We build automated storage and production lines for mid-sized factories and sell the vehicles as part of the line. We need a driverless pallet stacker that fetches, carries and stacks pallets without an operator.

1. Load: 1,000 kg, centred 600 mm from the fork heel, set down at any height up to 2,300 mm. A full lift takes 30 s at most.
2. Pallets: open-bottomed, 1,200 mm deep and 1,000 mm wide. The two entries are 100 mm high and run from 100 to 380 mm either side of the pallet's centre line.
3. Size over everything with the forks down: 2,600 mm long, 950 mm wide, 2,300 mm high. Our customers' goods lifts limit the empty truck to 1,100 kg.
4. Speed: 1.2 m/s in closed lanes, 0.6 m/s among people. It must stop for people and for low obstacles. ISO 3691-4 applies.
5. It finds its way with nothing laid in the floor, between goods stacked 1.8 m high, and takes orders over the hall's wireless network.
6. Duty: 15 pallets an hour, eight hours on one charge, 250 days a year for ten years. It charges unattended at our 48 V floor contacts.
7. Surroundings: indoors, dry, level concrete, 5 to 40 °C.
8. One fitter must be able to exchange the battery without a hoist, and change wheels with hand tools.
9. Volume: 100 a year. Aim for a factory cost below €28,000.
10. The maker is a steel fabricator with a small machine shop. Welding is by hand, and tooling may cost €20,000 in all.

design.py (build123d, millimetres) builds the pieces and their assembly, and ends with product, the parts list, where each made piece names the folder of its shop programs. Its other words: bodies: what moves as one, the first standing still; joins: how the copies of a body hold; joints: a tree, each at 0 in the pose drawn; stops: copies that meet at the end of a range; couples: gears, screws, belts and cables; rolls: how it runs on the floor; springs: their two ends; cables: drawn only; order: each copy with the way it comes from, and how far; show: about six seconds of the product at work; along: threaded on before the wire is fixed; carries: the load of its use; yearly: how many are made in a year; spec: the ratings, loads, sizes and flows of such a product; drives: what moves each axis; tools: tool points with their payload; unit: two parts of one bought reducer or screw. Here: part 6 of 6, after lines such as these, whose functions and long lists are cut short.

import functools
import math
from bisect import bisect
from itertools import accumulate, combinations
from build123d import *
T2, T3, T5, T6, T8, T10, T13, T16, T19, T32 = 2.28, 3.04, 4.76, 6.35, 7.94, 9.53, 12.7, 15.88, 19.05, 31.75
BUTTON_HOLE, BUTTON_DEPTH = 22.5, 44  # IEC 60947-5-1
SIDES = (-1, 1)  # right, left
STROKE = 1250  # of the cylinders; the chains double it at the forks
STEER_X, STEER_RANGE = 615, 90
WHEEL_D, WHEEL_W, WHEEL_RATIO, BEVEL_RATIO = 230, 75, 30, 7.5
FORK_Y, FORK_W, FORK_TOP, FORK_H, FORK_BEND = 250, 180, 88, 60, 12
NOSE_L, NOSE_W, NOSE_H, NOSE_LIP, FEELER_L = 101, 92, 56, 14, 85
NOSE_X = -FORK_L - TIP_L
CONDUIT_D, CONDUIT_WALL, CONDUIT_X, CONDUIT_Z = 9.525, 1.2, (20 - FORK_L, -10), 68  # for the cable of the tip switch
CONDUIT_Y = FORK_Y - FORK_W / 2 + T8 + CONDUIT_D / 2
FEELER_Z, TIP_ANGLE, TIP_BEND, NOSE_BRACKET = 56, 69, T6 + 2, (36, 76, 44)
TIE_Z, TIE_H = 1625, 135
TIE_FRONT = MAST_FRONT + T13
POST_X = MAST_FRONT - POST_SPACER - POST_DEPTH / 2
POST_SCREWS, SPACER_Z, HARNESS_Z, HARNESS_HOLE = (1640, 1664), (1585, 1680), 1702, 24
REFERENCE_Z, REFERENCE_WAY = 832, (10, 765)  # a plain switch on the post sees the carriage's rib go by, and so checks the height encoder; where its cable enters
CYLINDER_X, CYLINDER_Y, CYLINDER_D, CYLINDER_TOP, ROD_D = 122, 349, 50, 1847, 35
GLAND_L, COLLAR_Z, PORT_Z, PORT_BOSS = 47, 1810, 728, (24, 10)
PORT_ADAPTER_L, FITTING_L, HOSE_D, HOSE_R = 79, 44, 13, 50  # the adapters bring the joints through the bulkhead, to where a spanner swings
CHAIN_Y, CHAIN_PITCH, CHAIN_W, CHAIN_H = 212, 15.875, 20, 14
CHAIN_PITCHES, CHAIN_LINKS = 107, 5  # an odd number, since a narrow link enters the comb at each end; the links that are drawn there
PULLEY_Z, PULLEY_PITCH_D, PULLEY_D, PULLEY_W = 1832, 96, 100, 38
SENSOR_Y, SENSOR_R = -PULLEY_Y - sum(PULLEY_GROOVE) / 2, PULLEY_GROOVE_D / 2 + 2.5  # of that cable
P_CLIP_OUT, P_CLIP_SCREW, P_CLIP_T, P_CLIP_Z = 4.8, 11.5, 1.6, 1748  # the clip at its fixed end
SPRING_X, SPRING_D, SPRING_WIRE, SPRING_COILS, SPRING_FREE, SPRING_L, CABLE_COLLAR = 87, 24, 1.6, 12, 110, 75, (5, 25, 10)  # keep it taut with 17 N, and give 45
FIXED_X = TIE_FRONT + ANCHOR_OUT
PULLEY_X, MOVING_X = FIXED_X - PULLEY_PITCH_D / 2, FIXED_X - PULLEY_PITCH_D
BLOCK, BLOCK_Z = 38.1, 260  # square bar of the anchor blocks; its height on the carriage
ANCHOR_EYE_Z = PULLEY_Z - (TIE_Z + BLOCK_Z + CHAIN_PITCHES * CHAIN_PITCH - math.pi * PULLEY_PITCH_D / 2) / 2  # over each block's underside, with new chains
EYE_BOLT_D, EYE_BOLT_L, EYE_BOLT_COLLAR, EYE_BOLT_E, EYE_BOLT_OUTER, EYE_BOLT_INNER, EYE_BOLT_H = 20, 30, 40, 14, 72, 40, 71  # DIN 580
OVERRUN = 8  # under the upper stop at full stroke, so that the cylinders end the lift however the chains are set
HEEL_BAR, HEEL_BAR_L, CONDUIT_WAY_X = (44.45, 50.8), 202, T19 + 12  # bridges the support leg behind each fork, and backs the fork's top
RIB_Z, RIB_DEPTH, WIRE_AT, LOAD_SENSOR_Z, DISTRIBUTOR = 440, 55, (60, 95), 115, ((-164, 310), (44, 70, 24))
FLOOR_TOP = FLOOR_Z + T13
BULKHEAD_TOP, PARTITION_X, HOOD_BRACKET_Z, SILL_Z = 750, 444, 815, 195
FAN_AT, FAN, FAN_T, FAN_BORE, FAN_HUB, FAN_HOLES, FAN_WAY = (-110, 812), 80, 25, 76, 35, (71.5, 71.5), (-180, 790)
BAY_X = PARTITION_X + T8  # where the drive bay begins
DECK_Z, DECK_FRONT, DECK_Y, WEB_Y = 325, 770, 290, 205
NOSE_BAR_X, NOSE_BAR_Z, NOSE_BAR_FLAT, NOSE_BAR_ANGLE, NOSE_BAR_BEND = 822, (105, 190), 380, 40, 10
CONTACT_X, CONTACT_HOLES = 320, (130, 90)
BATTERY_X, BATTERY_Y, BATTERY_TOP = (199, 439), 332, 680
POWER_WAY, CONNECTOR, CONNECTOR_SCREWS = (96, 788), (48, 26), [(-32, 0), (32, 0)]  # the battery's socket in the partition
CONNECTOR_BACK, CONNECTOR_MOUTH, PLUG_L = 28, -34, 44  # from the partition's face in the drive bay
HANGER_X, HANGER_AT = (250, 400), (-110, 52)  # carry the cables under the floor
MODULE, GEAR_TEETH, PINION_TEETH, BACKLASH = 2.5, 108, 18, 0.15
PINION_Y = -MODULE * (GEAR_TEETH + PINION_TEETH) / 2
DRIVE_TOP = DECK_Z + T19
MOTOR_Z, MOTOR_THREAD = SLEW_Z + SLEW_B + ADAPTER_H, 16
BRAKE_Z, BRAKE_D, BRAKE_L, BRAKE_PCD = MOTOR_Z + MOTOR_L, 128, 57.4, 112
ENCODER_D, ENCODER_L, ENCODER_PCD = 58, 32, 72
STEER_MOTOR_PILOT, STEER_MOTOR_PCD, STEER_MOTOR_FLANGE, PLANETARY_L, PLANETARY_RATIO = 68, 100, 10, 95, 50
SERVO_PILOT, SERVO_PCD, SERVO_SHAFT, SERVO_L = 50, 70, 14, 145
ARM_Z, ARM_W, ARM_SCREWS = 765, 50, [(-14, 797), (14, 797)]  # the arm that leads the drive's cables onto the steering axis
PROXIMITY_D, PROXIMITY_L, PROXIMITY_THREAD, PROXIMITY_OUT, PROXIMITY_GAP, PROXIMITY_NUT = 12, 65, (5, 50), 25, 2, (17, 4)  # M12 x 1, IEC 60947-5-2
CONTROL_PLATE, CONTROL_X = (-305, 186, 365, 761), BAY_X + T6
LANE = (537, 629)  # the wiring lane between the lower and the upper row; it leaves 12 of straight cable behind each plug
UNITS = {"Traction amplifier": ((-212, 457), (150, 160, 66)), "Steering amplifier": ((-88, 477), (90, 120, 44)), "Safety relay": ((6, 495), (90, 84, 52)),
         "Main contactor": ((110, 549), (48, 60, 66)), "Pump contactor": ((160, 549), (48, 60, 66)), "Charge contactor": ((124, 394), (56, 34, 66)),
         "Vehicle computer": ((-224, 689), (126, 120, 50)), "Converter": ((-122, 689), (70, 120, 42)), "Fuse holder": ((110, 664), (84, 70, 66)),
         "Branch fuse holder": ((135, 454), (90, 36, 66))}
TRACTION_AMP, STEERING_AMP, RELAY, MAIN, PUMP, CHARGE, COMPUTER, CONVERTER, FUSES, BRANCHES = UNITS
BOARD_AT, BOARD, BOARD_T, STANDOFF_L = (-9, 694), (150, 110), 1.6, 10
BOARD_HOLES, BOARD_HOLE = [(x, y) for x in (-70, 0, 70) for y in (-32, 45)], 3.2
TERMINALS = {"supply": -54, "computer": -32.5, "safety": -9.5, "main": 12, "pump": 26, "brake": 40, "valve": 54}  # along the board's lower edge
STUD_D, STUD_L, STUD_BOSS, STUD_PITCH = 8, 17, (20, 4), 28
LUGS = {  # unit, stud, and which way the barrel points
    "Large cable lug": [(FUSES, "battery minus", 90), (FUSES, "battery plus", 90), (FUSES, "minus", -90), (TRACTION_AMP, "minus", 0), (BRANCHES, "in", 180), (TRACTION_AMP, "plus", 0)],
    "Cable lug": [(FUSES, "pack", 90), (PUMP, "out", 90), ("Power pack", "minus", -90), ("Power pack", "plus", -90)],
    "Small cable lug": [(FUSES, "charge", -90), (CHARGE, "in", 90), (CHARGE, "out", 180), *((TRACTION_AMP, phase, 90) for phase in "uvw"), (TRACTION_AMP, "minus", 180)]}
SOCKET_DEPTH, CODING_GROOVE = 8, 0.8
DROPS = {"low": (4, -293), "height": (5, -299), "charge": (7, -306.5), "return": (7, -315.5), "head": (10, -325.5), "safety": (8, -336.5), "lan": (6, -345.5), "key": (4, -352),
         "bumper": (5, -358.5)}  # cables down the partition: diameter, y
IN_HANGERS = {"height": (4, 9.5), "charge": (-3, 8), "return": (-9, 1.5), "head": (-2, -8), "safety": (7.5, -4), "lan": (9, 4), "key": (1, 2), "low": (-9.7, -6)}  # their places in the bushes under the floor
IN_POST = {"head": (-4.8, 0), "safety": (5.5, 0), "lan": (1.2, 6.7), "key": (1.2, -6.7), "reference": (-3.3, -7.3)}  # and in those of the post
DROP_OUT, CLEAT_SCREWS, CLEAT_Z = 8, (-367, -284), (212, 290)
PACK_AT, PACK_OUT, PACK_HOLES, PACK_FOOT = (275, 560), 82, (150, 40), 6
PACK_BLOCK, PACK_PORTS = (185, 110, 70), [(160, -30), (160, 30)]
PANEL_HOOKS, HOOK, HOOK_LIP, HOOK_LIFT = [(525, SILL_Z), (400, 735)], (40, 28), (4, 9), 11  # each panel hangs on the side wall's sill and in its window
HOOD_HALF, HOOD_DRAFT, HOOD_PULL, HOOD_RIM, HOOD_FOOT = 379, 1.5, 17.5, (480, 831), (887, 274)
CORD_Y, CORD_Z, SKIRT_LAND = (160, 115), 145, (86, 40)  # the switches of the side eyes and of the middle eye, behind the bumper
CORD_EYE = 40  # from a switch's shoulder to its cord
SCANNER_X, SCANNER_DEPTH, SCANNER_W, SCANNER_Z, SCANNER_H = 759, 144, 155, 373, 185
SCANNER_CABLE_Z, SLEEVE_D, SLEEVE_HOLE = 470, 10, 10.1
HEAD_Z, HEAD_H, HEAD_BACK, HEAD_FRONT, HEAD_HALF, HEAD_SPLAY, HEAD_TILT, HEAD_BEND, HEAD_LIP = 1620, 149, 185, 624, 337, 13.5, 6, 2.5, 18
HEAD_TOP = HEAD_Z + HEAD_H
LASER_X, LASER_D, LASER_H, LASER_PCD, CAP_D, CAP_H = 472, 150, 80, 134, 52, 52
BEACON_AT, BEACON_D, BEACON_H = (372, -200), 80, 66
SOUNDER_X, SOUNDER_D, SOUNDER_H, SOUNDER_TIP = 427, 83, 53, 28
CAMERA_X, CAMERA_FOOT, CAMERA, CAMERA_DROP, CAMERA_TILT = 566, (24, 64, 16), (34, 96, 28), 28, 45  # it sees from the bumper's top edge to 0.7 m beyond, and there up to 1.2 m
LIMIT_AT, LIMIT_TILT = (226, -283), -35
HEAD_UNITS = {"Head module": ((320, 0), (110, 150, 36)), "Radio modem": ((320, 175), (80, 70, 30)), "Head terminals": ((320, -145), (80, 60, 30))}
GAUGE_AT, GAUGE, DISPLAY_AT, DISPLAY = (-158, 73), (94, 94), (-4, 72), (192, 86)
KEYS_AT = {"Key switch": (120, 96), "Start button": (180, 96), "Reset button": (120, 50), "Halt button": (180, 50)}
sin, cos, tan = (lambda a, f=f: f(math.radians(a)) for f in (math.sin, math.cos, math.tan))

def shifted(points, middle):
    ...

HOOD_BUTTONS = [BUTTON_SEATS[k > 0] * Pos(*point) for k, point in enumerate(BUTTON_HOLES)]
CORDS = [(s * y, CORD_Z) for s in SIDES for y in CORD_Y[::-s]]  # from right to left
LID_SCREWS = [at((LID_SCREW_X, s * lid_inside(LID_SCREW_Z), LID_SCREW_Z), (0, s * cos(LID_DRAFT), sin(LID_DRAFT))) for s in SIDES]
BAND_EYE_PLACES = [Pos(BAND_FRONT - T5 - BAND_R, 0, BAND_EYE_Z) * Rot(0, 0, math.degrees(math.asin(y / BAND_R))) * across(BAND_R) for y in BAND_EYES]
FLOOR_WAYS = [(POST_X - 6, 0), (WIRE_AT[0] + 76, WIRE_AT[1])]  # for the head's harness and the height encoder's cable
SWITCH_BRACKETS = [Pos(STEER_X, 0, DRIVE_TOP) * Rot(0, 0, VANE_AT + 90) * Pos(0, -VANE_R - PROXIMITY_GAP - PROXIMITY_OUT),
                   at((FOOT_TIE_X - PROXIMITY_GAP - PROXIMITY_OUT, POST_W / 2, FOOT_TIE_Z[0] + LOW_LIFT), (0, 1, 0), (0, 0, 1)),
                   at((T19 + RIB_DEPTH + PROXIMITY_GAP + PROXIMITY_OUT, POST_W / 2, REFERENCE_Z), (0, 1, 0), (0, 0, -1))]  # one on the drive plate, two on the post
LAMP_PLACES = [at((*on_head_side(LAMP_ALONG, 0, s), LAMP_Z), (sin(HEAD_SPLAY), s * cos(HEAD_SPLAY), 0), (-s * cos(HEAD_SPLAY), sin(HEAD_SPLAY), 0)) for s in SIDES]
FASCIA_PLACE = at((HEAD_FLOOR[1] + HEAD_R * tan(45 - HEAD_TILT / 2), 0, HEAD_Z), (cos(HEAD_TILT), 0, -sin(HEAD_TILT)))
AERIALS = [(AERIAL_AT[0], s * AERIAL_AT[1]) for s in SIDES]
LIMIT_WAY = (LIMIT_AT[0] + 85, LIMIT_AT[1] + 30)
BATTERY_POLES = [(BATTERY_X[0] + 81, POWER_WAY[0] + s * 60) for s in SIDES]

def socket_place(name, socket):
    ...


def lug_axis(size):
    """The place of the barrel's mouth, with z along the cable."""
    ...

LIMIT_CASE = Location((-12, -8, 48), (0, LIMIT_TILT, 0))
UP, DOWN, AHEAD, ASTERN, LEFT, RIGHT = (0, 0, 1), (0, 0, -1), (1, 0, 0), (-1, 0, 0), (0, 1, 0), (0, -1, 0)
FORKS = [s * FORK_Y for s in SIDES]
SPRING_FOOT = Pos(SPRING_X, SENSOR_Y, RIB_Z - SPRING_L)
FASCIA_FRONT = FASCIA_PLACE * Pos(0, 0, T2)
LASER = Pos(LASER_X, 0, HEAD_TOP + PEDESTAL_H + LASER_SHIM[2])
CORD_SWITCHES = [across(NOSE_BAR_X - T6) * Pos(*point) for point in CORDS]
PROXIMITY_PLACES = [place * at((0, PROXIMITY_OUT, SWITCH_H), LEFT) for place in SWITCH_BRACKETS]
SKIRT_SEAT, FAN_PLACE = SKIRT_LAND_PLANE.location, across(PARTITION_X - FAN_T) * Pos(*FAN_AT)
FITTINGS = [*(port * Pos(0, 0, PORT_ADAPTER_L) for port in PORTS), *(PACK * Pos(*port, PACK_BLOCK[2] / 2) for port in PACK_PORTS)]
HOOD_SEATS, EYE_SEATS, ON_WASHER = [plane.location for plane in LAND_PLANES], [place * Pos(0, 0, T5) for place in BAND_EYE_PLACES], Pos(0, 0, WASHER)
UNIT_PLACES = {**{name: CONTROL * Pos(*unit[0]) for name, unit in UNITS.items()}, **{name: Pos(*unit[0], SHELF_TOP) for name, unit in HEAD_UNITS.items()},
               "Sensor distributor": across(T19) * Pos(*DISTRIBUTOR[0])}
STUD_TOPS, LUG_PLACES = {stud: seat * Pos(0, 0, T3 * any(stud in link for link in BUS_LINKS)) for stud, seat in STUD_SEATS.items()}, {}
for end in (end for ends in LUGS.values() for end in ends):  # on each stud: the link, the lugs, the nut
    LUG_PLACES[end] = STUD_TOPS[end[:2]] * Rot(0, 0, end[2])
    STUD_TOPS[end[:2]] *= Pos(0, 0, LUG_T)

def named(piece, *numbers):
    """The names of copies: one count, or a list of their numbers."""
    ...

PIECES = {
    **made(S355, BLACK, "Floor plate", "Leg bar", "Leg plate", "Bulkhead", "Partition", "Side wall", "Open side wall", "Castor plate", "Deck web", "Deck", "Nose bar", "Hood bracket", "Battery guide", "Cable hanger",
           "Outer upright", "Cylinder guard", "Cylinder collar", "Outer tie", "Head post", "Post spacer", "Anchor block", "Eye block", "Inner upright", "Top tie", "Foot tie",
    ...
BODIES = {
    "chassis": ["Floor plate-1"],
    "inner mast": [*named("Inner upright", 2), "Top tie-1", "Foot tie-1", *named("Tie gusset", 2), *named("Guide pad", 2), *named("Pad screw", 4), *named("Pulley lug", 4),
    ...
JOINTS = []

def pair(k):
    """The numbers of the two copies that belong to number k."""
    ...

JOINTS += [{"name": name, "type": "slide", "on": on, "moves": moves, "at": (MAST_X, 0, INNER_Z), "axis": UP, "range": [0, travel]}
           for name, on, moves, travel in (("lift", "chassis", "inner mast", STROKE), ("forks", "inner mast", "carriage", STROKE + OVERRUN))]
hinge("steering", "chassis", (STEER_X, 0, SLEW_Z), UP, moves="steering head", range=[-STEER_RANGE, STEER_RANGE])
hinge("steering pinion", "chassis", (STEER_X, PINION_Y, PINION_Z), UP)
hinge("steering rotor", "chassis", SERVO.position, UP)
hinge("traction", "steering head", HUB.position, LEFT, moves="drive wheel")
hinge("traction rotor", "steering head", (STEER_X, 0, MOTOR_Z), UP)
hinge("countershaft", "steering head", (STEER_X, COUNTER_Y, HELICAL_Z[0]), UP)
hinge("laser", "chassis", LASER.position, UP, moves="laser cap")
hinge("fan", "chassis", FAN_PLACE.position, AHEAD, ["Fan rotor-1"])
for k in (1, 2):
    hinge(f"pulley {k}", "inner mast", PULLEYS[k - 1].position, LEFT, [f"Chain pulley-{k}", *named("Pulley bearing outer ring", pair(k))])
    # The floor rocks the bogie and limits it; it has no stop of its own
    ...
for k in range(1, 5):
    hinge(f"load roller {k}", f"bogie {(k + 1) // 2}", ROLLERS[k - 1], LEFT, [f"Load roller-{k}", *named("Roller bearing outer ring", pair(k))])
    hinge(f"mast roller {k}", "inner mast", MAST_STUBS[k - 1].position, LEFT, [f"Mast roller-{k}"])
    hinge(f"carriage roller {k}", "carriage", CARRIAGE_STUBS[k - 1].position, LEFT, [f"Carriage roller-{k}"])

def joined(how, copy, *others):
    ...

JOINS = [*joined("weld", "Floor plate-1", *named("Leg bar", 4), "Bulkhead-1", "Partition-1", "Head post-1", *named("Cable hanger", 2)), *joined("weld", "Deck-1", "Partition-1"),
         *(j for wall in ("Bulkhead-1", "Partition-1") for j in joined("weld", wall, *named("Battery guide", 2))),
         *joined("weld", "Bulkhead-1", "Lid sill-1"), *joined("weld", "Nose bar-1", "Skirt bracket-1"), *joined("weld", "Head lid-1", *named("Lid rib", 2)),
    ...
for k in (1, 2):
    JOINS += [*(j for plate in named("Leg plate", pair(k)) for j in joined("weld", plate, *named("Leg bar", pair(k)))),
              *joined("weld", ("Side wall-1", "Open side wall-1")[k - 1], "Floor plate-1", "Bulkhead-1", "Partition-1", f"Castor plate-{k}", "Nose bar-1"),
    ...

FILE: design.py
for k in range(1, 5):
    JOINS += [*(j for pin, link in zip(pair(k), pair((k + 1) // 2)) for j in joined("press", f"Axle pin-{pin}", f"Roller axle-{k}", f"Bogie link-{link}")),
              *joined("press", f"Load roller-{k}", *named("Roller bearing outer ring", pair(k))), *joined("press", f"Bogie bush-{k}", f"Bogie link-{k}"), *joined("press", f"Stud pin-{k}", f"Chain anchor-{k}"),
              *(j for n in pair(k) for j in joined("press", f"Thrust pad-{n}", f"Roller stub-{n}")),
              *joined("press", f"Mast roller hub-{k}", f"Roller stub-{k}"), *joined("press", f"Carriage roller hub-{k}", f"Roller stub-{k + 4}")]


# ---------------------------------------------------------------- order of assembly

def put(way, travel, *copies):
    """A step; a name without a number stands for its first copy."""
    names = [c for item in copies for c in ([item] if isinstance(item, str) else item)]
    return {"put": [c if c[0] == "@" or c[-1].isdigit() else c + "-1" for c in names], **({"from": tuple(way), "travel": travel} if way else {})}


def first(*copies):
    return put(None, 0, *copies)


def led(path, *copies):
    return {**first(*copies), "path": path}


def from_both_sides(piece, count, travel, start=0, ways=(RIGHT, LEFT)):
    return [put(way, travel, named(piece, range(start + n * count // 2 + 1, start + (n + 1) * count // 2 + 1))) for n, way in enumerate(ways)]


def group(name, *steps):
    return {"group": name, "steps": list(steps)}


def bearings(name, k, travel):
    return [put(way, travel, f"{name} inner ring-{n}", f"{name} outer ring-{n}") for way, n in zip((RIGHT, LEFT), pair(k) if name != "Pulley bearing" or k == 2 else pair(k)[::-1])]


def bogie_steps(k):
    """The axles slide through links, shims and bearings, and are pinned last."""
    rollers = [group(f"load roller {n}", first(f"Load roller-{n}"), right, put(LEFT, 70, f"Roller spacer-{n}"), left) for n in pair(k) for right, left in [bearings("Roller bearing", n, 30)]]
    links = [group(f"link {n}", first(f"Bogie link-{n}"), put(way, 20, f"Bogie bush-{n}")) for n, way in zip(pair(k), (RIGHT, LEFT))]
    ends = range(4 * k - 3, 4 * k + 1)
    return [*rollers, *links,
            group(f"bogie {k}", first(f"@link {2 * k - 1}"), put(LEFT, 30, named("Roller axle", pair(k))), put(LEFT, 100, named("Axle shim", ends[::2])),
                  put(LEFT, 100, [f"@load roller {n}" for n in pair(k)]), put(LEFT, 30, named("Axle shim", ends[1::2])), put(LEFT, 30, f"@link {2 * k}"), put(UP, 50, named("Axle pin", ends))),
            put(DOWN, 80, f"@bogie {k}"), put(OUTWARD[k], 160, f"Bogie pin-{k}"), put(ASTERN, 70, named("Bogie clip", pair(k)))]


def anchor_group(k):
    return group(f"anchor {k}", first(f"Chain anchor-{k}"), put(DOWN, 130, f"Anchor nut-{k}"))


def anchor_steps(numbers):
    return [put(UP, 110, [f"@anchor {k}" for k in numbers]), *(put(DOWN, 70, named("Anchor nut", [k + n for k in numbers])) for n in (4, 8)), put(UP, 40, named("Chain end", numbers)),
            *from_both_sides("Anchor pin", 2, 50, numbers[0] - 1), put(UP, 20, named("Pin cotter", numbers)), put(AHEAD, 30, named("Stud pin", numbers))]


def roller_steps(name, first_stub):
    return [*from_both_sides("Roller stub", 4, 30, first_stub), *(put(OUTWARD[k], 40, f"{name} hub-{n}", f"{name}-{n}") for k in (1, 2) for n in pair(k)),
            *from_both_sides("Roller shim", 4, 30, first_stub), *from_both_sides("Thrust pad", 4, 30, first_stub)]


def pulley_group(k):
    """Two shims lie between the inner rings, and one outside each."""
    right, left = bearings("Pulley bearing", k, 30)
    shims = named("Pulley shim", range(4 * k - 3, 4 * k + 1))[::1 if k == 2 else -1]
    return group(f"pulley {k}", first(f"Chain pulley-{k}"), right, put(LEFT, 40, shims[1]), put(LEFT, 40, shims[2]), left, put(RIGHT, 20, shims[0]), put(LEFT, 20, shims[3]))


def normal(place, way=1):
    return tuple(Plane(place).z_dir * way)


def switch_steps(k, switch):
    """Its two nuts set the gap."""
    front, back, off = normal(PROXIMITY_PLACES[k - 1]), normal(PROXIMITY_PLACES[k - 1], -1), normal(SWITCH_BRACKETS[k - 1])
    return [group(switch.lower(), first(f"Switch bracket-{k}"), put(back, 40, switch), *(put(way, 50, f"Switch nut-{n}") for way, n in zip((front, back), pair(k)))),
            put(off, 60, "@" + switch.lower()), put(off, 60, named("Switch bracket screw", pair(k)))]


OUTWARD = {1: RIGHT, 2: LEFT}
INWARD = (LEFT, RIGHT)

CARRIAGE_STEPS = [
    first("Carriage plate"), put(AHEAD, 60, named("Heel bar", 2)), put(AHEAD, 60, named("Heel rib", 4)), put(AHEAD, 80, named("Carriage cheek", 2)), put(AHEAD, 200, "Carriage rib"),
    *from_both_sides("Anchor block", 2, 50, 2, INWARD), put(UP, 30, named("Hoop foot", 2)), put(ASTERN, 60, named("Hoop", 2), named("Fork", 2)), put(ASTERN, 40, named("Tip plate", 2)),
    put(DOWN, 70, named("Fork doubler", 4), named("Fork conduit", 2), named("Tip wall", 2)), put(DOWN, 40, named("Fork stiffener", 4)), put(ASTERN, 60, named("Nose bracket", 2)),
    *(put(way, 20, named("Clinch nut", pair(n))) for n, way in enumerate(INWARD * 2, 1)),
    *roller_steps("Carriage roller", 4), *anchor_steps((3, 4)), put(AHEAD, 70, "Load sensor", "Sensor distributor", named("Small cable bush", 2)),
    *from_both_sides("Heel screw", 2, 30), put(UP, 20, named("Small cable bush", (3, 4, 5))), put(AHEAD, 30, named("Distributor screw", 2)), put(DOWN, 30, "Wire screw"), put(LEFT, 40, "Cable spring"), put(LEFT, 40, "Cable collar"),
    put(ASTERN, 120, "@nose 1", "@nose 2"), *(put(way, 20, named("Nose screw", pair(n))) for n, way in enumerate((RIGHT, LEFT) * 2, 1))]
MAST_STEPS = [
    first("Top tie"), put(DOWN, 40, named("Pulley lug", 4)), put(DOWN, 40, named("Inner upright", 2)), put(ASTERN, 40, named("Tie gusset", 2)), put(AHEAD, 40, "Foot tie"), *roller_steps("Mast roller", 0),
    put(DOWN, 120, named("Guide pad", 2)), put(ASTERN, 30, named("Pad screw", 4)), put(AHEAD, 120, "@pulley 1", "@pulley 2"),
    *from_both_sides("Pulley pin", 2, 90, 0, INWARD), *from_both_sides("Pin screw", 2, 30, 0, INWARD), put(DOWN, 520, "@carriage")]
DRIVE_STEPS = [
    first("Drive plate"), put(UP, 40, "Scanner post", named("Steering stop post", 2)), put(DOWN, 50, named("Post foot screw", 3)), put(ASTERN, 20, "Cable bush-5"),
    put(DOWN, 40, "Slewing bearing outer ring", "Slewing bearing inner ring"), put(DOWN, 50, named("Slewing screw", 12)),
    put(DOWN, 40, "Ring gear"), put(DOWN, 50, named("Gear screw", 6)),
    put(DOWN, 130, "Reducer case", "Reducer input", "Reducer countershaft", "Reducer axle", named("Axle bearing cup", 2), named("Axle bearing cone", 2), "Axle seal"),
    put(DOWN, 260, named("Reducer screw", 4)), put(RIGHT, 200, "Drive wheel centre", "Drive wheel tyre"), put(RIGHT, 80, named("Wheel screw", 5)),
    put(UP, 60, "Motor adapter"), put(LEFT, 60, "Steering stop pin"), put(UP, 70, named("Adapter screw", 6)), put(UP, 20, "Steering vane"), put(UP, 40, named("Vane screw", 2)),
    put(UP, 80, "Traction motor housing", "Traction motor stator", "Traction motor rotor"), put(UP, 220, named("Motor screw", 4)),
    put(UP, 100, "Brake body", "Brake disc"), put(UP, 100, named("Brake screw", 3)), put(UP, 40, "Motor encoder", "Motor encoder disc"), put(UP, 50, named("Encoder screw", 2)),
    put(UP, 120, "Planetary case", "Planetary output", "Planetary input"), put(UP, 120, named("Planetary screw", 4)),
    put(UP, 50, "Steering motor housing", "Steering motor stator", "Steering motor rotor"), put(UP, 160, named("Steering motor screw", 4)),
    put(DOWN, 50, "Pinion"), put(DOWN, 30, "Pinion washer"), put(DOWN, 40, "Pinion screw")]
FASCIA_OUT, FASCIA_IN = normal(FASCIA_PLACE), normal(FASCIA_PLACE, -1)
# Each weldment is painted after its last seam and its clinch nuts; chains, hoses and cables go in before the covers, and have no steps
ORDER = [
    first("Floor plate"), put(DOWN, 70, named("Leg bar", 4)), put(DOWN, 70, named("Leg plate", (2, 4))), put(DOWN, 30, named("Leg plate", (1, 3))),
    put(UP, 40, named("Outer upright", 2), "Head post", "Partition"), put(AHEAD, 40, "Bulkhead", "Outer tie"), put(AHEAD, 60, named("Anchor block", 2), "Eye block", named("Hood bracket", 2)),
    put(RIGHT, 60, named("Battery guide", 2)), put(DOWN, 60, named("Cable hanger", 2)), *from_both_sides("Cylinder guard", 2, 70),
    put(RIGHT, 40, "Side wall"), put(LEFT, 40, "Open side wall"), put(UP, 40, "Lid sill"), *from_both_sides("Cylinder collar", 2, 70),
    put(AHEAD, 250, named("Castor plate", 2)), put(UP, 40, named("Deck web", 2)), put(AHEAD, 60, "Deck"), put(AHEAD, 100, "Nose bar"), put(AHEAD, 30, "Skirt bracket"),
    put(DOWN, 30, named("Cable bush", 2)), led([(8, 0, 0), (0, 60, 0)], "Cable bush-3"), put(AHEAD, 20, named("Large cable bush", (3, 4))),
    put(AHEAD, 400, "Cable bush-4", "Small cable bush-7", named("Large cable bush", 2), named("Cable clamp", 2), "Cable clip"), put(AHEAD, 400, named("Cable clamp screw", 4), "Clip screw"),
    *bogie_steps(1), *bogie_steps(2), *(put(DOWN, 160, f"Castor head-{k}", f"Castor fork-{k}", f"Castor wheel-{k}") for k in (1, 2)), put(DOWN, 150, named("Castor screw", 8)),
    put(DOWN, 70, "Charging contacts"), put(DOWN, 70, named("Contact screw", 4)), led([(-45, 0, 0), (0, 0, -160)], named("Bumper switch", 4)),
    put(UP, 100, "Height encoder"), put(UP, 100, named("Height encoder screw", 2)), *switch_steps(2, "Height switch"), *switch_steps(3, "Reference switch"), put(LEFT, 60, "Small cable bush-8"),
    *(put(UP, 1800, f"Cylinder barrel-{k}", f"Cylinder rod-{k}") for k in (1, 2)), put(DOWN, 80, named("Cylinder screw", 2)),
    led([(80, 0, 0), (0, 0, 150)], named("Port adapter", 2)), led([(20, 0, 0), (0, 0, 150)], named("Hose fitting", 2)),
    *(anchor_group(k) for k in range(1, 5)), *anchor_steps((1, 2)), pulley_group(1), pulley_group(2),
    *(group(f"nose {k}", first(f"Fork nose-{k}"), put(AHEAD, 130, f"Tip switch-{k}"), put(ASTERN, 100, f"Tip switch nut-{k}")) for k in (1, 2)),
    group("carriage", *CARRIAGE_STEPS), group("inner mast", *MAST_STEPS), put(UP, 1900, "@inner mast"), put(UP, 70, named("Rod screw", 2)),
    put(LEFT, 80, "Post spacer"), put(AHEAD, 70, named("Post screw", 2)),
    put(UP, 30, named("Drive dowel", 2)), group("drive", *DRIVE_STEPS), put(UP, 900, "@drive"), put(UP, 400, named("Drive screw", 6)), *switch_steps(1, "Steering switch"),
    group("controls", first("Control plate"), put(AHEAD, 30, list(UNITS), named("Standoff", len(BOARD_HOLES))), put(AHEAD, 90, named("Unit screw", 2 * len(UNITS))), put(AHEAD, 70, "Interface board"),
          put(AHEAD, 70, named("Board screw", len(BOARD_HOLES)))),
    led([(3, 0, 0), (0, 0, 520)], "@controls"), put(AHEAD, 100, named("Control plate screw", 4)), put(AHEAD, 250, "Power pack"), put(AHEAD, 220, named("Pack screw", 4)),
    put(AHEAD, 20, named("Bus link", 3)), put(AHEAD, 20, named("Large cable lug", 6), named("Cable lug", 2), named("Small cable lug", 6)), put(AHEAD, 20, "Small cable lug-7"), put(UP, 20, named("Cable lug", (3, 4))),
    put(AHEAD, 20, named("Terminal nut", len(STUD_TOPS))[:-2]), put(UP, 20, named("Terminal nut", len(STUD_TOPS))[-2:]),
    put(UP, 60, named("Hose fitting", (3, 4))), put(AHEAD, 40, "Cable arm"), put(AHEAD, 220, named("Arm screw", 2)), put(UP, 20, "Large cable bush-6"),
    put(UP, 120, "Fan frame", "Fan rotor"), put(ASTERN, 60, named("Fan screw", 4)),
    put(AHEAD, 120, "Battery socket"), put(AHEAD, 80, named("Socket screw", 2)),
    *(group(arm.lower(), first(arm), put(normal(HOOD_BUTTONS[0]), 60, *units), put(normal(HOOD_BUTTONS[0], -1), 60, named("Button ring", rings)))
      for arm, units, rings in (("Button arm", ["Emergency stop button"], [5]), ("Lamp arm", ["Run lamp", "Pendant socket"], [6, 7]))),
    put(AHEAD, 40, "@button arm", "@lamp arm"), put(AHEAD, 240, named("Arm screw", range(3, 7))),
    group("head", first("Head tray"), put(ASTERN, 60, named("Head bracket", 2)), put(UP, 170, "Head shelf"),
          *(led([(0, 0, -10), (0, -40 * s, 0), (0, 0, 60)], named("Small clinch nut", range(first_nut, first_nut + 3))) for s, first_nut in zip(SIDES, (1, 4))),
          put(FASCIA_IN, 20, named("Small clinch nut", range(7, 11))), *(put(normal(p), 30, f"Side lamp-{k}") for k, p in enumerate(LAMP_PLACES, 1)),
          *(put(normal(p, -1), 40, named("Lamp screw", pair(k))) for k, p in enumerate(LAMP_PLACES, 1)), put(DOWN, 30, "Sounder", "Sounder lens", "Depth camera"), put(UP, 170, named("Sounder screw", 2), named("Camera screw", 2), list(HEAD_UNITS)),
          put(UP, 170, named("Head unit screw", 2 * len(HEAD_UNITS)))),
    put(AHEAD, 100, "@head"), put(AHEAD, 60, named("Head screw", 4)),
    group("fascia", first("Fascia"), put(FASCIA_OUT, 70, "Battery gauge", "Display", list(KEYS_AT)), put(FASCIA_IN, 60, named("Instrument screw", 4), named("Button ring", 4))),
    put(FASCIA_OUT, 70, "@fascia"), put(FASCIA_OUT, 30, named("Fascia screw", 4)),
    group("laser", first("Pedestal"), put(UP, 10, named("Laser shim", 3)), put(UP, 110, "Navigation laser", "Navigation laser cap"), put(DOWN, 180, named("Laser screw", 3))),
    group("head lid", first("Head lid"), put(DOWN, 20, named("Lid rib", 2)), put(DOWN, 20, named("Small clinch nut", (11, 12)), named("Clinch nut", (9, 10, 11))), put(UP, 20, "Small cable bush-6", "Large cable bush-5"),
          put(UP, 30, "@laser", "Beacon", named("Aerial", 2), "Mast switch"), put(UP, 60, named("Pedestal screw", 3), named("Mast switch screw", 2)),
          put(DOWN, 30, named("Beacon screw", 2), named("Aerial nut", 2))),
    led([(0, 0, 30), (500, 0, 0)], "@head lid"), put(UP, 40, named("Head lid screw", 6)), led([(0, 0, EYE_BOLT_L + 2), (80, 0, 0)], "Lifting eye"),
    group("skirt", first("Skirt"), put(UP, 30, "Tongue")), put(AHEAD, 220, "@skirt"), *from_both_sides("Band seat", 2, 30),
    put(AHEAD, 100, named("Bumper switch nut", 4)), *(put(normal(SKIRT_SEAT), 40, piece) for piece in ("Cover washer", "Skirt screw")),
    group("hood", first("Hood"), put(AHEAD, 20, named("Hood sleeve", 4))),
    led([(0, 0, 660), (500, 0, 0)], "@hood"), put(normal(HOOD_SEATS[0]), 40, named("Cover washer", (2, 3))), put(normal(HOOD_SEATS[0]), 40, named("Hood screw", 2)),
    group("scanner", first("Scanner bracket"), put(AHEAD, 30, named("Bracket peg", 2)), put(AHEAD, 80, "Obstacle scanner", "Scanner window"), *from_both_sides("Scanner screw", 6, 40)),
    put(AHEAD, 180, "@scanner"), put(AHEAD, 180, named("Bracket screw", 2)),
    group("bumper", first("Bumper band"), *(step for k, p in enumerate(BAND_EYE_PLACES, 1)
                                            for step in (put(normal(p), 30, f"Cover washer-{k + 3}"), put(normal(p), 30, f"Eye screw-{k}"), put(normal(p, -1), 30, f"Cord eye-{k}")))),
    put(AHEAD, 400, "@bumper"), *from_both_sides("Band clamp", 2, 30), *from_both_sides("Band screw", 12, 40),
    # A change of battery undoes only the steps from here on
    put(LEFT, 750, "Battery"), put(UP, 760, "Battery gate"), put(UP, 200, named("Battery clamp", 2)),
    *(led([(0, -30 * s, 0), (0, 0, 200), (0, 150 * s, 0)], named("Clamp screw", pair(k))) for k, s in enumerate(SIDES, 1)), led([(-40, 0, 0), (0, 0, 120)], "Battery plug"),
    *(step for k, panel in enumerate(("Right panel", "Left panel"), 1)
      for step in (group(f"panel {k}", first(panel), put(INWARD[k - 1], 20, named("Panel hook", pair(k)))), led([(0, 0, HOOK_LIFT), (0, 60 * SIDES[k - 1], 0)], f"@panel {k}"))),
    *from_both_sides("Cover washer", 4, 30, 6), *from_both_sides("Panel screw", 4, 30),
    put((-sin(HOOD_PULL + 2), 0, cos(HOOD_PULL + 2)), 70, "Battery lid"), *(put(normal(p), 30, f"Lid {piece}-{k}") for k, p in enumerate(LID_SCREWS, 1) for piece in ("washer", "screw"))]


# ---------------------------------------------------------------- cables, hoses and chains

def cable(d, finish, *points):
    """Straight runs with round corners. A point lies on the chassis, unless a body's name stands before it; a number sets the radius of the corners that follow."""
    body, radius, spots, through = "chassis", (3 if d > 7 else 3.5) * d, [], []
    for point in points:
        if isinstance(point, str):
            body = point
        elif isinstance(point, (int, float)):
            radius = point
        else:
            spots.append((body, Vector(point), radius))
    ways = [(b[1] - a[1]).normalized() for a, b in zip(spots, spots[1:])]
    stations = [(*spots[0][:2], ways[0])]
    for (body, point, radius), a, b in zip(spots[1:], ways, ways[1:]):
        reach = radius * tan(a.get_angle(b) / 2)
        stations += [(body, point - a * reach, a), (body, point + b * reach, b)]
    for body, point, way in [*stations, (*spots[-1][:2], ways[-1])]:
        if not through or (point - Vector(through[-1][1])).length > 0.5:
            through.append([body, tuple(point), tuple(way)])
    return {"d": d, "finish": finish, "through": through}


def socket(name, which):
    return tuple((UNIT_PLACES[name] * socket_place(name, which) * Pos(0, 0, -SOCKET_DEPTH)).position)


def terminal(name):
    return CONTROL_X + STANDOFF_L + BOARD_T + 2.5, BOARD_AT[0] + TERMINALS[name], BOARD_AT[1] - BOARD[1] / 2 + 2


def lead(*end, straight=70):
    """From a lug's barrel straight on, to where the cable's first corner may lie."""
    size = next(size for size, ends in LUGS.items() if end in ends)
    return [tuple((LUG_PLACES[end] * lug_axis(size) * Pos(0, 0, z)).position) for z in (0, straight)]


def level(point, z):
    return *point[:2], z


def patch(d, finish, start, end, rise=0):
    """From one unit to another, along the wiring lane or, with rise, above or below it."""
    return cable(d, finish, start, level(start, LANE_Z + rise), level(end, LANE_Z + rise), end)


def elbow(d, finish, start, end):
    """From the side of one unit to the foot of another."""
    return cable(d, finish, start, level(end, start[2]), end)


def drop(name, finish, start, rise, *rest):
    """From a unit along the lane to the right, and down the partition through the cable clamps."""
    d, y = DROPS[name]
    x = max(start[0], CONTROL_X + d)
    return cable(d, finish, start, level(start, LANE_Z + rise), (x, y, LANE_Z + rise), (x, y, DECK_Z + 36), (DROP_X, y, DECK_Z - 12), (DROP_X, y, rest[0]), *rest[1:])


def over_pulley(y, r):
    return "inner mast", r, (PULLEY_X + r, y, PULLEY_Z + r), (PULLEY_X - r, y, PULLEY_Z + r), "carriage"


def down_to(end, top, y=None, out=0):
    """From over the units, down in front of the upper row."""
    return (FRONT_X + out, y or end[1], top), (FRONT_X + out, y or end[1], LANE_Z + 45), level(end, LANE_Z - 22), end


def service_loop(d, finish, start, offset, top, *rest):
    """Up from the steering head, through the arm's bush on the steering axis, and over to a unit."""
    near = STEER_X + offset[0], offset[1]
    return cable(d, finish, 3 * d, "steering head", start, level(start, ARM_Z - 85), level(near, ARM_Z - 30), "chassis", level(near, top), *rest)


def in_head(unit, which, *rest, d=4, finish=None):
    start = socket(unit, which)
    return cable(d, finish or SIGNAL, start, level(start, HEAD_LANE), *rest)


def behind_fascia(point, depth, aside=0):
    return [(FASCIA_FRONT * Pos(point[0] + aside, point[1], -depth - z)).position for z in (70, 0)]


def under_hood(button):
    return [(HOOD_BUTTONS[button] * Pos(0, 0, -BUTTON_DEPTH - z)).position for z in (0, 26)]


def behind_switch(k, straight=24):
    return [tuple((PROXIMITY_PLACES[k] * Pos(0, 0, -PROXIMITY_L - z)).position) for z in (0, straight)]


def to_tip(side):
    """Down through the heel bar, and along the fork in its conduit."""
    y = side * CONDUIT_Y
    return ((CONDUIT_WAY_X, y, OVER_HEEL), (CONDUIT_WAY_X, y, CONDUIT_Z), (CONDUIT_X[0] - 10, y, CONDUIT_Z), (NOSE_X + 30, side * FORK_Y, FEELER_Z),
            (NOSE_X - NOSE_L + T3 + 34, side * FORK_Y, FEELER_Z))


def under_floor(name, x):
    """From the foot of the partition back through the hangers, as far as x; the height comes first."""
    y, z = shifted([IN_HANGERS[name]], HANGER_AT)[0]
    return z, (DROP_X, y, z), (x, y, z)


def to_head(name, finish, start, rise, *rest):
    """Down the partition, under the floor and up the post; then down to a socket, or on along several points."""
    run, (a, b) = under_floor(name, POST_X + 90), IN_POST[name]
    x, z = FLOOR_WAYS[0][0] + a, HARNESS_Z - a
    rest = rest if len(rest) > 1 else (level(rest[0], z), rest[0])
    return drop(name, finish, start, rise, *run, (x, b, run[0]), (x, b, z), *[(TIE_FRONT + 40, b, z)] * bool(tuple(rest[0])[1] - b), *rest)


RED, BLUE, POWER, SIGNAL, SAFETY, STEEL = "#b02020 plastic", "#20407c plastic", "#e07818 plastic", "#55595c plastic", "#d8b820 plastic", "steel"
LANE_Z, FRONT_X, DROP_X, OVER_HEEL, HEAD_LANE = sum(LANE) / 2, CONTROL_X + 58, BAY_X + DROP_OUT, 165, HEAD_Z + 75
HEAD_IO, MODEM, HEAD_BOX = HEAD_UNITS
CHAIN_TOP = ANCHOR_EYE_Z + CHAIN_LINKS * CHAIN_PITCH
HOSE_ENDS, HOSE_FRONT = [tuple((place * Pos(0, 0, FITTING_L)).position) for place in FITTINGS], STEER_X + 65
LASER_FOOT, ENCODER_TOP, AISLE_Y = LASER.position.Z - 95, BRAKE_Z + BRAKE_L + ENCODER_L, 61  # the aisle lies between safety relay and switchgear

# Supply rails
#   48 V, battery 120 Ah through its plug, which isolates the truck, fuse 125 A: copper links of 60 mm2 to the main contactor and the branch fuses; 25 mm2 to the traction amplifier (35 A, 100 A peak)
#   48 V, branch fuse 80 A: a link to the pump contactor, 16 mm2 to the pump (60 A); branch fuse 20 A, 2.5 mm2: steering amplifier (12 A, 30 A peak)
#   48 V, fuse 63 A, two leads of 10 mm2: charge contactor -> charging contacts, which are dead until the truck stands on the charger
#   48 V, fuse 10 A, 1.5 mm2: converter; it runs only while the key closes its enable input, and cuts out at 42 V
#   24 V, converter 12.5 A, outputs fused: vehicle computer, and by its harness the head module (5 A); interface board, and from it safety relay, its switches and the obstacle scanner (7.5 A)
# Loads and their drivers
#   traction motor (three cores of 10 mm2) and its encoder's first channel: traction amplifier, by service loops on the steering axis; steering motor and its encoder: steering amplifier
#   brake (1.3 A), lowering valve (1.2 A), coils of the main and pump contactors (0.5 A each): outputs of the interface board, fed through its two stop relays
#   pump motor: pump contactor; coil of the charge contactor, run lamp and the battery's fan, which runs while charging and an hour after: vehicle computer
#   height encoder, both amplifiers and head module: CAN of the vehicle computer; navigation laser and modem: its Ethernet, and 24 V from the head module
#   display, gauge, start button, lamps, beacon, sounder, depth camera, mast switch, reference switch and load sensor: head module
#   the motor encoder's second channel, steering switch and height switch: safety relay, each by a cable of its own
# Stop circuit, in two channels: stop button, halt button, the four bumper switches in series, both tip switches, the scanner's stop field -> safety relay
#   -> both stop relays, and safe torque off in both amplifiers; the contactors drop, the brake bites within 50 ms and slows the laden truck by 2.1 m/s2, the valve shuts
#   The relay closes again only if the stop relays and the main contactor report open; after a button, the bumper or a feeler, only on the reset button as well
#   It compares its own encoder channel with the one that the amplifier passes on, and trips if they differ or if either is over the limit:
#     0.25 m/s unless the steering switch sees the wheel within 10 degrees of ahead and the height switch the forks within 200 of down;
#       likewise fork first, and with the key at manual, when the pendant's hold-to-run button overrides field, bumper and feelers
#     0.6 m/s with the key at automatic, among people: the truck stops in 0.12 m, within the bumper's stroke of 0.147, for what lies under the scanner's plane
#     1.2 m/s only with the key at closed lanes, where nobody may be
#   It picks the scanner's field by speed (0.8 m at 0.6 m/s, 1.5 m at 1.2 m/s), and passes the warning field to the computer, which slows down
# The depth camera is no part of this circuit: bumper first, its stop field of 0.7 m goes by the head module to the computer, which applies the brake
# Oil: tank -> pump -> check valve -> one hose to each cylinder; back to the tank through the lowering valve, or at 170 bar through the relief valve
# The first entries are the two leaf chains, the encoder's wire, the bumper's cords, one to a switch, and the two hoses, drawn as round cables
CABLES = [
    *(cable(CHAIN_H, "blackened steel", (FIXED_X, s * CHAIN_Y, TIE_Z + CHAIN_TOP), *over_pulley(s * CHAIN_Y, PULLEY_PITCH_D / 2), (MOVING_X, s * CHAIN_Y, BLOCK_Z + CHAIN_TOP)) for s in SIDES),
    cable(1, STEEL, (*WIRE_AT, FLOOR_TOP + 80), "carriage", (*WIRE_AT, RIB_Z - 6)),
    *(cable(2, STEEL, (switch * Pos(0, 0, CORD_EYE)).position, (BAND_EYE_PLACES[k] * Pos(0, 0, -33)).position) for switch, k in zip(CORD_SWITCHES, (0, 1, 1, 2))),
    cable(HOSE_D, "black rubber", HOSE_R, start := HOSE_ENDS[2], level(start, PORT_Z), *((HOSE_FRONT, y, PORT_Z) for y in (start[1] - 68, 68 - CYLINDER_Y)), (start[0], -CYLINDER_Y, PORT_Z), HOSE_ENDS[0]),
    cable(HOSE_D, "black rubber", HOSE_R, start := HOSE_ENDS[3], level(start, start[2] + 21), (start[0], CYLINDER_Y, PORT_Z), HOSE_ENDS[1]),

    *(cable(10, finish, (*pole, BATTERY_TOP + 8), (*pole, POWER_WAY[1]), *((BAY_X + CONNECTOR_MOUTH - PLUG_L - x, POWER_WAY[0] + s * STUD_PITCH / 2, POWER_WAY[1]) for x in (46, 0)))
      for s, finish, pole in zip(SIDES, (BLUE, RED), BATTERY_POLES)),
    *(cable(10, finish, start := lead(FUSES, which, 90)[0], level(start, POWER_WAY[1]), (BAY_X + CONNECTOR_BACK, start[1], POWER_WAY[1])) for finish, which in ((BLUE, "battery minus"), (RED, "battery plus"))),
    cable(10, RED, *lead(BRANCHES, "in", 180), *lead(TRACTION_AMP, "plus", 0)[::-1]),
    cable(10, BLUE, start := lead(FUSES, "minus", -90)[0], level(start, (end := lead(TRACTION_AMP, "minus", 0)[0])[2]), end),
    cable(8, RED, *(out := lead(PUMP, "out", 90)), *(((end := lead("Power pack", "plus", -90)[0])[0], out[0][1], end[2] - z) for z in (50, 0)), end),
    cable(8, BLUE, start := lead(FUSES, "pack", 90)[0], level(start, (into := lead("Power pack", "minus", -90, straight=38))[0][2]), *into[::-1]),
    cable(7, RED, lead(FUSES, "charge", -90)[0], lead(CHARGE, "in", 90)[0]),
    cable(7, RED, *(out := lead(CHARGE, "out", 180, straight=42)), (DROP_X + 4, -20, out[0][2] - 22), (DROP_X + 4, -70, DRIVE_TOP + 10), (DROP_X, y := DROPS["charge"][1], DRIVE_TOP + 10),
          (DROP_X, y, z := (run := under_floor("charge", CONTACT_X + 10))[0]), *run[1:], (CONTACT_X + 10, -36, z)),
    cable(7, BLUE, start := lead(TRACTION_AMP, "minus", 180)[0], (start[0], y := DROPS["return"][1], start[2]), (DROP_X, y, DECK_Z + 10),
          (DROP_X, y, z := (run := under_floor("return", CONTACT_X + 40))[0]), *run[1:], (CONTACT_X + 40, -36, z)),
    cable(4, RED, start := socket(BRANCHES, "steering"), (start[0], AISLE_Y, start[2]), (start[0], AISLE_Y, z := socket(TRACTION_AMP, "steering")[2]), level(end := socket(STEERING_AMP, "plus"), z), end),
    elbow(4, BLUE, socket(TRACTION_AMP, "steering"), socket(STEERING_AMP, "minus")),
    patch(5, POWER, socket(FUSES, "converter"), socket(CONVERTER, "in"), 16),

    patch(5, SIGNAL, socket(CONVERTER, "board"), terminal("supply"), 14),
    patch(5, SIGNAL, socket(CONVERTER, "computer"), socket(COMPUTER, "supply"), 15),
    patch(5, SIGNAL, socket(COMPUTER, "can"), socket(TRACTION_AMP, "can"), 12),
    patch(5, SIGNAL, socket(TRACTION_AMP, "link"), socket(STEERING_AMP, "can"), -13),
    patch(5, SIGNAL, socket(COMPUTER, "board"), terminal("computer"), -1),
    patch(4, SIGNAL, socket(COMPUTER, "safety"), socket(RELAY, "computer"), 13),
    patch(5, SAFETY, terminal("safety"), socket(RELAY, "board"), -1),
    elbow(3.5, SAFETY, socket(RELAY, "contactor"), socket(MAIN, "mirror")),
    patch(3.5, SAFETY, socket(RELAY, "steering"), socket(STEERING_AMP, "safety"), -192),
    elbow(5, SAFETY, socket(TRACTION_AMP, "safety"), socket(RELAY, "traction")),
    patch(3.5, SIGNAL, terminal("main"), socket(MAIN, "coil"), 23),
    patch(3.5, SIGNAL, terminal("pump"), socket(PUMP, "coil"), 27),
    cable(3.5, SIGNAL, start := socket(CHARGE, "coil"), (start[0], AISLE_Y + 6, start[2]), (start[0], AISLE_Y + 6, z := LANE_Z + 4), level(end := socket(COMPUTER, "charge"), z), end),
    cable(3.5, SIGNAL, start := terminal("valve"), level(start, z := LANE_Z + 30), (FRONT_X + 26, AISLE_Y + 6, z), (FRONT_X + 36, 130, z), (x := BAY_X + PACK_BLOCK[0] + 20, 190, PACK_AT[1]),
          (x, PACK_AT[0] - 41, PACK_AT[1])),
    cable(4, SIGNAL, start := socket(COMPUTER, "fan"), level(start, FAN_WAY[1]), (x := PARTITION_X - FAN_T / 2 - 2, *FAN_WAY), (x, FAN_AT[0] - FAN / 2, FAN_WAY[1])),
    cable(4, SIGNAL, *under_hood(1), (FRONT_X + 36, AISLE_Y, z := ARM_Z + 13), level(end := socket(COMPUTER, "lamp"), z), end),

    *(service_loop(7, POWER, (STEER_X - 77, -16 * k, BRAKE_Z - 15), (7 * k, -4 - 3 * k), z := ARM_Z + 34, level(end := lead(TRACTION_AMP, phase, 90)[0], z), end) for k, phase in enumerate("wvu", -1)),
    service_loop(5, SIGNAL, (STEER_X + 22, 0, ENCODER_TOP), (9, 5), z := ARM_Z + 44, *down_to(socket(TRACTION_AMP, "encoder"), z)),
    service_loop(5, SAFETY, (STEER_X - 6, 20, ENCODER_TOP), (-5, 7), z := ARM_Z + 24, *down_to(socket(RELAY, "speed"), z, 32)),
    service_loop(3.5, SIGNAL, (STEER_X + 30, 40, BRAKE_Z + BRAKE_L), (2, 9), z := ARM_Z + 32, (FRONT_X, 40, z), (FRONT_X, 40, z := LANE_Z + 32), level(end := terminal("brake"), z), end),
    *(cable(d, finish, start := (STEER_X + x, PINION_Y, DRIVE_TOP + PLANETARY_L + SERVO_L), level(start, top), *down_to(socket(STEERING_AMP, which), top))
      for d, finish, x, top, which in ((7, POWER, -12, 670, "motor"), (5, SIGNAL, 12, 690, "encoder"))),

    # The scanner's cable has a bight, and draws out far enough for its plug to be pulled before the hood comes off
    cable(8, SAFETY, (SCANNER_X, 0, SCANNER_CABLE_Z), (x := STEER_X + 97, 0, SCANNER_CABLE_Z), (x, 185, SCANNER_CABLE_Z), (x := STEER_X + 25, 185, z := SCANNER_CABLE_Z - 57), (x, 110, z),
          level(end := socket(RELAY, "scanner"), z), end),
    cable(4, SAFETY, *(out := behind_switch(0)), level(out[1], z := MOTOR_Z + 36), (STEER_X + 25, 110, z), level(end := socket(RELAY, "ahead"), z), end),
    cable(5, SAFETY, *under_hood(0), *down_to(socket(RELAY, "stop"), ARM_Z + 28, -32)),
    cable(5, SAFETY, *under_hood(2), (FRONT_X + 50, 52, z := ARM_Z + 22), *down_to(socket(RELAY, "pendant"), z, 52)),
    drop("bumper", SAFETY, socket(RELAY, "bumper"), -12, z := 250, (DECK_FRONT - 50, DROPS["bumper"][1], z), (x := NOSE_BAR_X - 32, -220, z), (x, CORDS[0][0], z), (x, CORDS[0][0], CORD_Z + 17)),
    *(cable(4, SAFETY, start := (NOSE_BAR_X - 16, a, CORD_Z + 17), level(start, CORD_Z + 40), level(end := (NOSE_BAR_X - 32, b, CORD_Z + 17), CORD_Z + 40), end) for (a, _), (b, _) in zip(CORDS, CORDS[1:])),
    drop("height", SIGNAL, socket(COMPUTER, "height"), -14, *(run := under_floor("height", CONTACT_X - 110)), (CONTACT_X - 110, WIRE_AT[1], run[0]), (*FLOOR_WAYS[1], run[0]),
         (*FLOOR_WAYS[1], FLOOR_TOP + 38), (WIRE_AT[0] + 55, WIRE_AT[1], FLOOR_TOP + 38)),
    drop("low", SAFETY, socket(RELAY, "low"), -18, *(run := under_floor("low", x := FLOOR_WAYS[1][0] + 4)), (x, y := WIRE_AT[1] - 6, run[0]), (x, y, z := (out := behind_switch(1))[1][2] - 36),
         level(out[1], z), *out[::-1]),
    to_head("head", SIGNAL, socket(COMPUTER, "head"), -1, socket(HEAD_IO, "harness")),
    to_head("safety", SAFETY, socket(RELAY, "head"), -2, socket(HEAD_BOX, "harness")),
    to_head("lan", SIGNAL, socket(COMPUTER, "lan"), -2, socket(MODEM, "lan")),
    to_head("key", POWER, socket(CONVERTER, "key"), 6, *behind_fascia(KEYS_AT["Key switch"], BUTTON_DEPTH, 4)),

    *(in_head(HEAD_IO, which, level(end, HEAD_LANE), end) for which, end in (("laser", (LASER_X, -5, LASER_FOOT)), ("sounder", (SOUNDER_X, 0, HEAD_Z)), ("beacon", (*BEACON_AT, HEAD_TOP)),
                                                                             ("modem", socket(MODEM, "in")), ("terminals", socket(HEAD_BOX, "module")))),
    in_head(MODEM, "laser", level(end := (LASER_X, 5, LASER_FOOT), HEAD_LANE), end, d=6),
    cable(4, SIGNAL, start := socket(HEAD_IO, "camera"), (CAMERA_X, *start[1:]), (CAMERA_X, 0, start[2]), (CAMERA_X, 0, HEAD_Z)),
    *(in_head(HEAD_IO, which, *((place * Pos(0, 0, z)).position for z in (-50, 0))) for which, place in zip(("right lamp", "left lamp"), LAMP_PLACES)),
    *(in_head(HEAD_IO, which, *behind_fascia(point, depth)) for which, point, depth in (("gauge", GAUGE_AT, 45), ("display", DISPLAY_AT, 45), ("Start button", KEYS_AT["Start button"], BUTTON_DEPTH))),
    *(in_head(HEAD_BOX, key, *behind_fascia(KEYS_AT[key], BUTTON_DEPTH, -4), finish=SAFETY) for key in ("Key switch", "Reset button", "Halt button")),
    cable(4, SIGNAL, 12, *(out := behind_switch(2, 17)), level(out[1], REFERENCE_Z - 30), (x := POST_X + REFERENCE_WAY[0], out[1][1], z := REFERENCE_WAY[1]), (x, y := IN_POST["reference"][1], z),
          (x, y, z := HARNESS_Z - IN_POST["reference"][0]), (TIE_FRONT + 40, y, z), level(end := socket(HEAD_IO, "reference"), z), end),
    in_head(HEAD_IO, "mast", (*LIMIT_WAY, HEAD_LANE), (*LIMIT_WAY, HEAD_TOP + 75), *((Pos(*LIMIT_AT, HEAD_TOP) * LIMIT_CASE * Pos(x, 0, -10)).position for x in (45, 20))),
    *(cable(3, "black rubber", start := socket(MODEM, which), level(start, HEAD_LANE + 25), (*foot, HEAD_LANE + 25), (*foot, HEAD_TOP - 12)) for which, foot in zip(("right", "left"), AERIALS)),

    # The forks' cable slides in the rib; its collar bears on the spring, and a loop below gives what the chains stretch
    in_head(HEAD_BOX, "forks", (x := TIE_FRONT + P_CLIP_OUT, SENSOR_Y + 45, HEAD_LANE), (x, SENSOR_Y, P_CLIP_Z - 18), (x, SENSOR_Y, P_CLIP_Z + 10), (PULLEY_X + SENSOR_R, SENSOR_Y, PULLEY_Z - 25),
            *over_pulley(SENSOR_Y, SENSOR_R), 17.5, (SPRING_X, SENSOR_Y, RIB_Z + 50), (SPRING_X, SENSOR_Y, z := RIB_Z - SPRING_L - 5), (SPRING_X, SENSOR_Y, z := z - 55),
            loop := (SPRING_X - 7, SENSOR_Y + 45, z),
            level(loop, RIB_Z - 40), level(end := socket("Sensor distributor", "in"), RIB_Z - 40), end, d=5, finish=SAFETY),
    *(cable(4, SAFETY, "carriage", start := socket("Sensor distributor", which), level(start, z), *to_tip(s)) for s, which, z in ((-1, "right", OVER_HEEL + 35), (1, "left", OVER_HEEL))),
    cable(4, SIGNAL, "carriage", start := socket("Sensor distributor", "load"), level(start, 230), (78, -60, LOAD_SENSOR_Z), (78, 0, LOAD_SENSOR_Z), (60, 0, LOAD_SENSOR_Z))]

PAYLOAD, LOAD_CENTRE = 1000, 600
FULL_FLOW, RELIEF, SEALS = 14.8, 17, 0.95  # MPa at which the relief valve begins to open, and is open; the payload asks 13.3 with all friction

LIFT_FORCE = [round(2 * SEALS * pressure * math.pi * ROD_D ** 2 / 4, -2) for pressure in (FULL_FLOW, RELIEF)]

product = {
    "name": "Laser-guided pallet stacker",
    "yearly": 100,
    "pieces": PIECES,
    "bodies": BODIES,
    "joins": JOINS,
    "joints": JOINTS,
    "stops": [{"joint": "lift", "at": at_end, "between": ["Cylinder rod-1", "Cylinder barrel-1"]} for at_end in (0, STROKE)]
             + [{"joint": "forks", "at": STROKE + OVERRUN, "between": ["Carriage cheek-1", "Pulley lug-3"]}],
    # The cable of the first couple is the pair of leaf chains, which the rising pulleys draw up
    "couples": [{"follows": "forks", "drive": "lift", "ratio": 1, "cable": True},
                {"follows": "steering pinion", "drive": "steering", "ratio": -GEAR_TEETH / PINION_TEETH, "between": ["Pinion-1", "Ring gear-1"]},
                {"follows": "steering rotor", "drive": "steering pinion", "ratio": PLANETARY_RATIO, "between": ["Planetary input-1", "Planetary output-1"], "unit": True},
                {"follows": "countershaft", "drive": "traction", "ratio": -BEVEL_RATIO, "between": ["Reducer countershaft-1", "Reducer axle-1"], "unit": True},
                {"follows": "traction rotor", "drive": "countershaft", "ratio": -WHEEL_RATIO / BEVEL_RATIO, "between": ["Reducer input-1", "Reducer countershaft-1"], "unit": True}],
    "rolls": {"along": AHEAD, "driven_by": "traction",
              "wheels": [["traction", "Drive wheel tyre-1"], *([f"load roller {k}", f"Load roller-{k}"] for k in range(1, 5)), *([f"castor wheel {k}", f"Castor wheel-{k}"] for k in (1, 2))]},
    # The lift's rating is that of both cylinders, of which one is named; its brake is the check valve and the shut lowering valve
    "drives": [{"joint": "lift", "by": ["Cylinder barrel-1", "Cylinder rod-1"], "rated": LIFT_FORCE[0], "peak": LIFT_FORCE[1], "speed": 50, "brake": True},
               {"joint": "steering", "by": ["Steering motor stator-1", "Steering motor rotor-1"], "rated": 250, "peak": 600, "speed": 60},
               {"joint": "traction", "by": ["Traction motor stator-1", "Traction motor rotor-1"], "rated": 100, "peak": 300, "speed": 600, "brake": True},
               {"joint": "laser", "by": ["Navigation laser-1", "Navigation laser cap-1"], "rated": 0.02, "peak": 0.05, "speed": 2160}],
    "tools": [{"on": f"Fork-{k}", "at": (-LOAD_CENTRE, y, FORK_TOP), "payload_kg": PAYLOAD / 2} for k, y in enumerate(FORKS, 1)],
    "carries": [{"on": named("Fork", 2), "newtons": PAYLOAD * 9.81}],
    "springs": [{"copy": "Cable spring-1", "from": ["carriage", tuple(SPRING_FOOT.position)], "to": ["carriage", (SPRING_X, SENSOR_Y, RIB_Z)]}],
    "cables": CABLES,
    "order": ORDER,
    "show": [{"move": {"traction": -360, "laser": 720}, "seconds": 1.2},
             {"move": {"lift": 100, "laser": 1080}, "seconds": 0.6},
             {"move": {"traction": 0, "laser": 1800}, "seconds": 1.2},
             {"move": {"steering": 60, "laser": 2160}, "seconds": 0.7},
             {"move": {"steering": 0, "lift": STROKE, "laser": 3240}, "seconds": 1.8},
             {"move": {"lift": 0, "laser": 4320}, "seconds": 1.5}],
    "spec": {"grams": 950000, "size": [2300, 830, 2060], "volts": 48, "watts": 3800, "run_hours": 8},
}
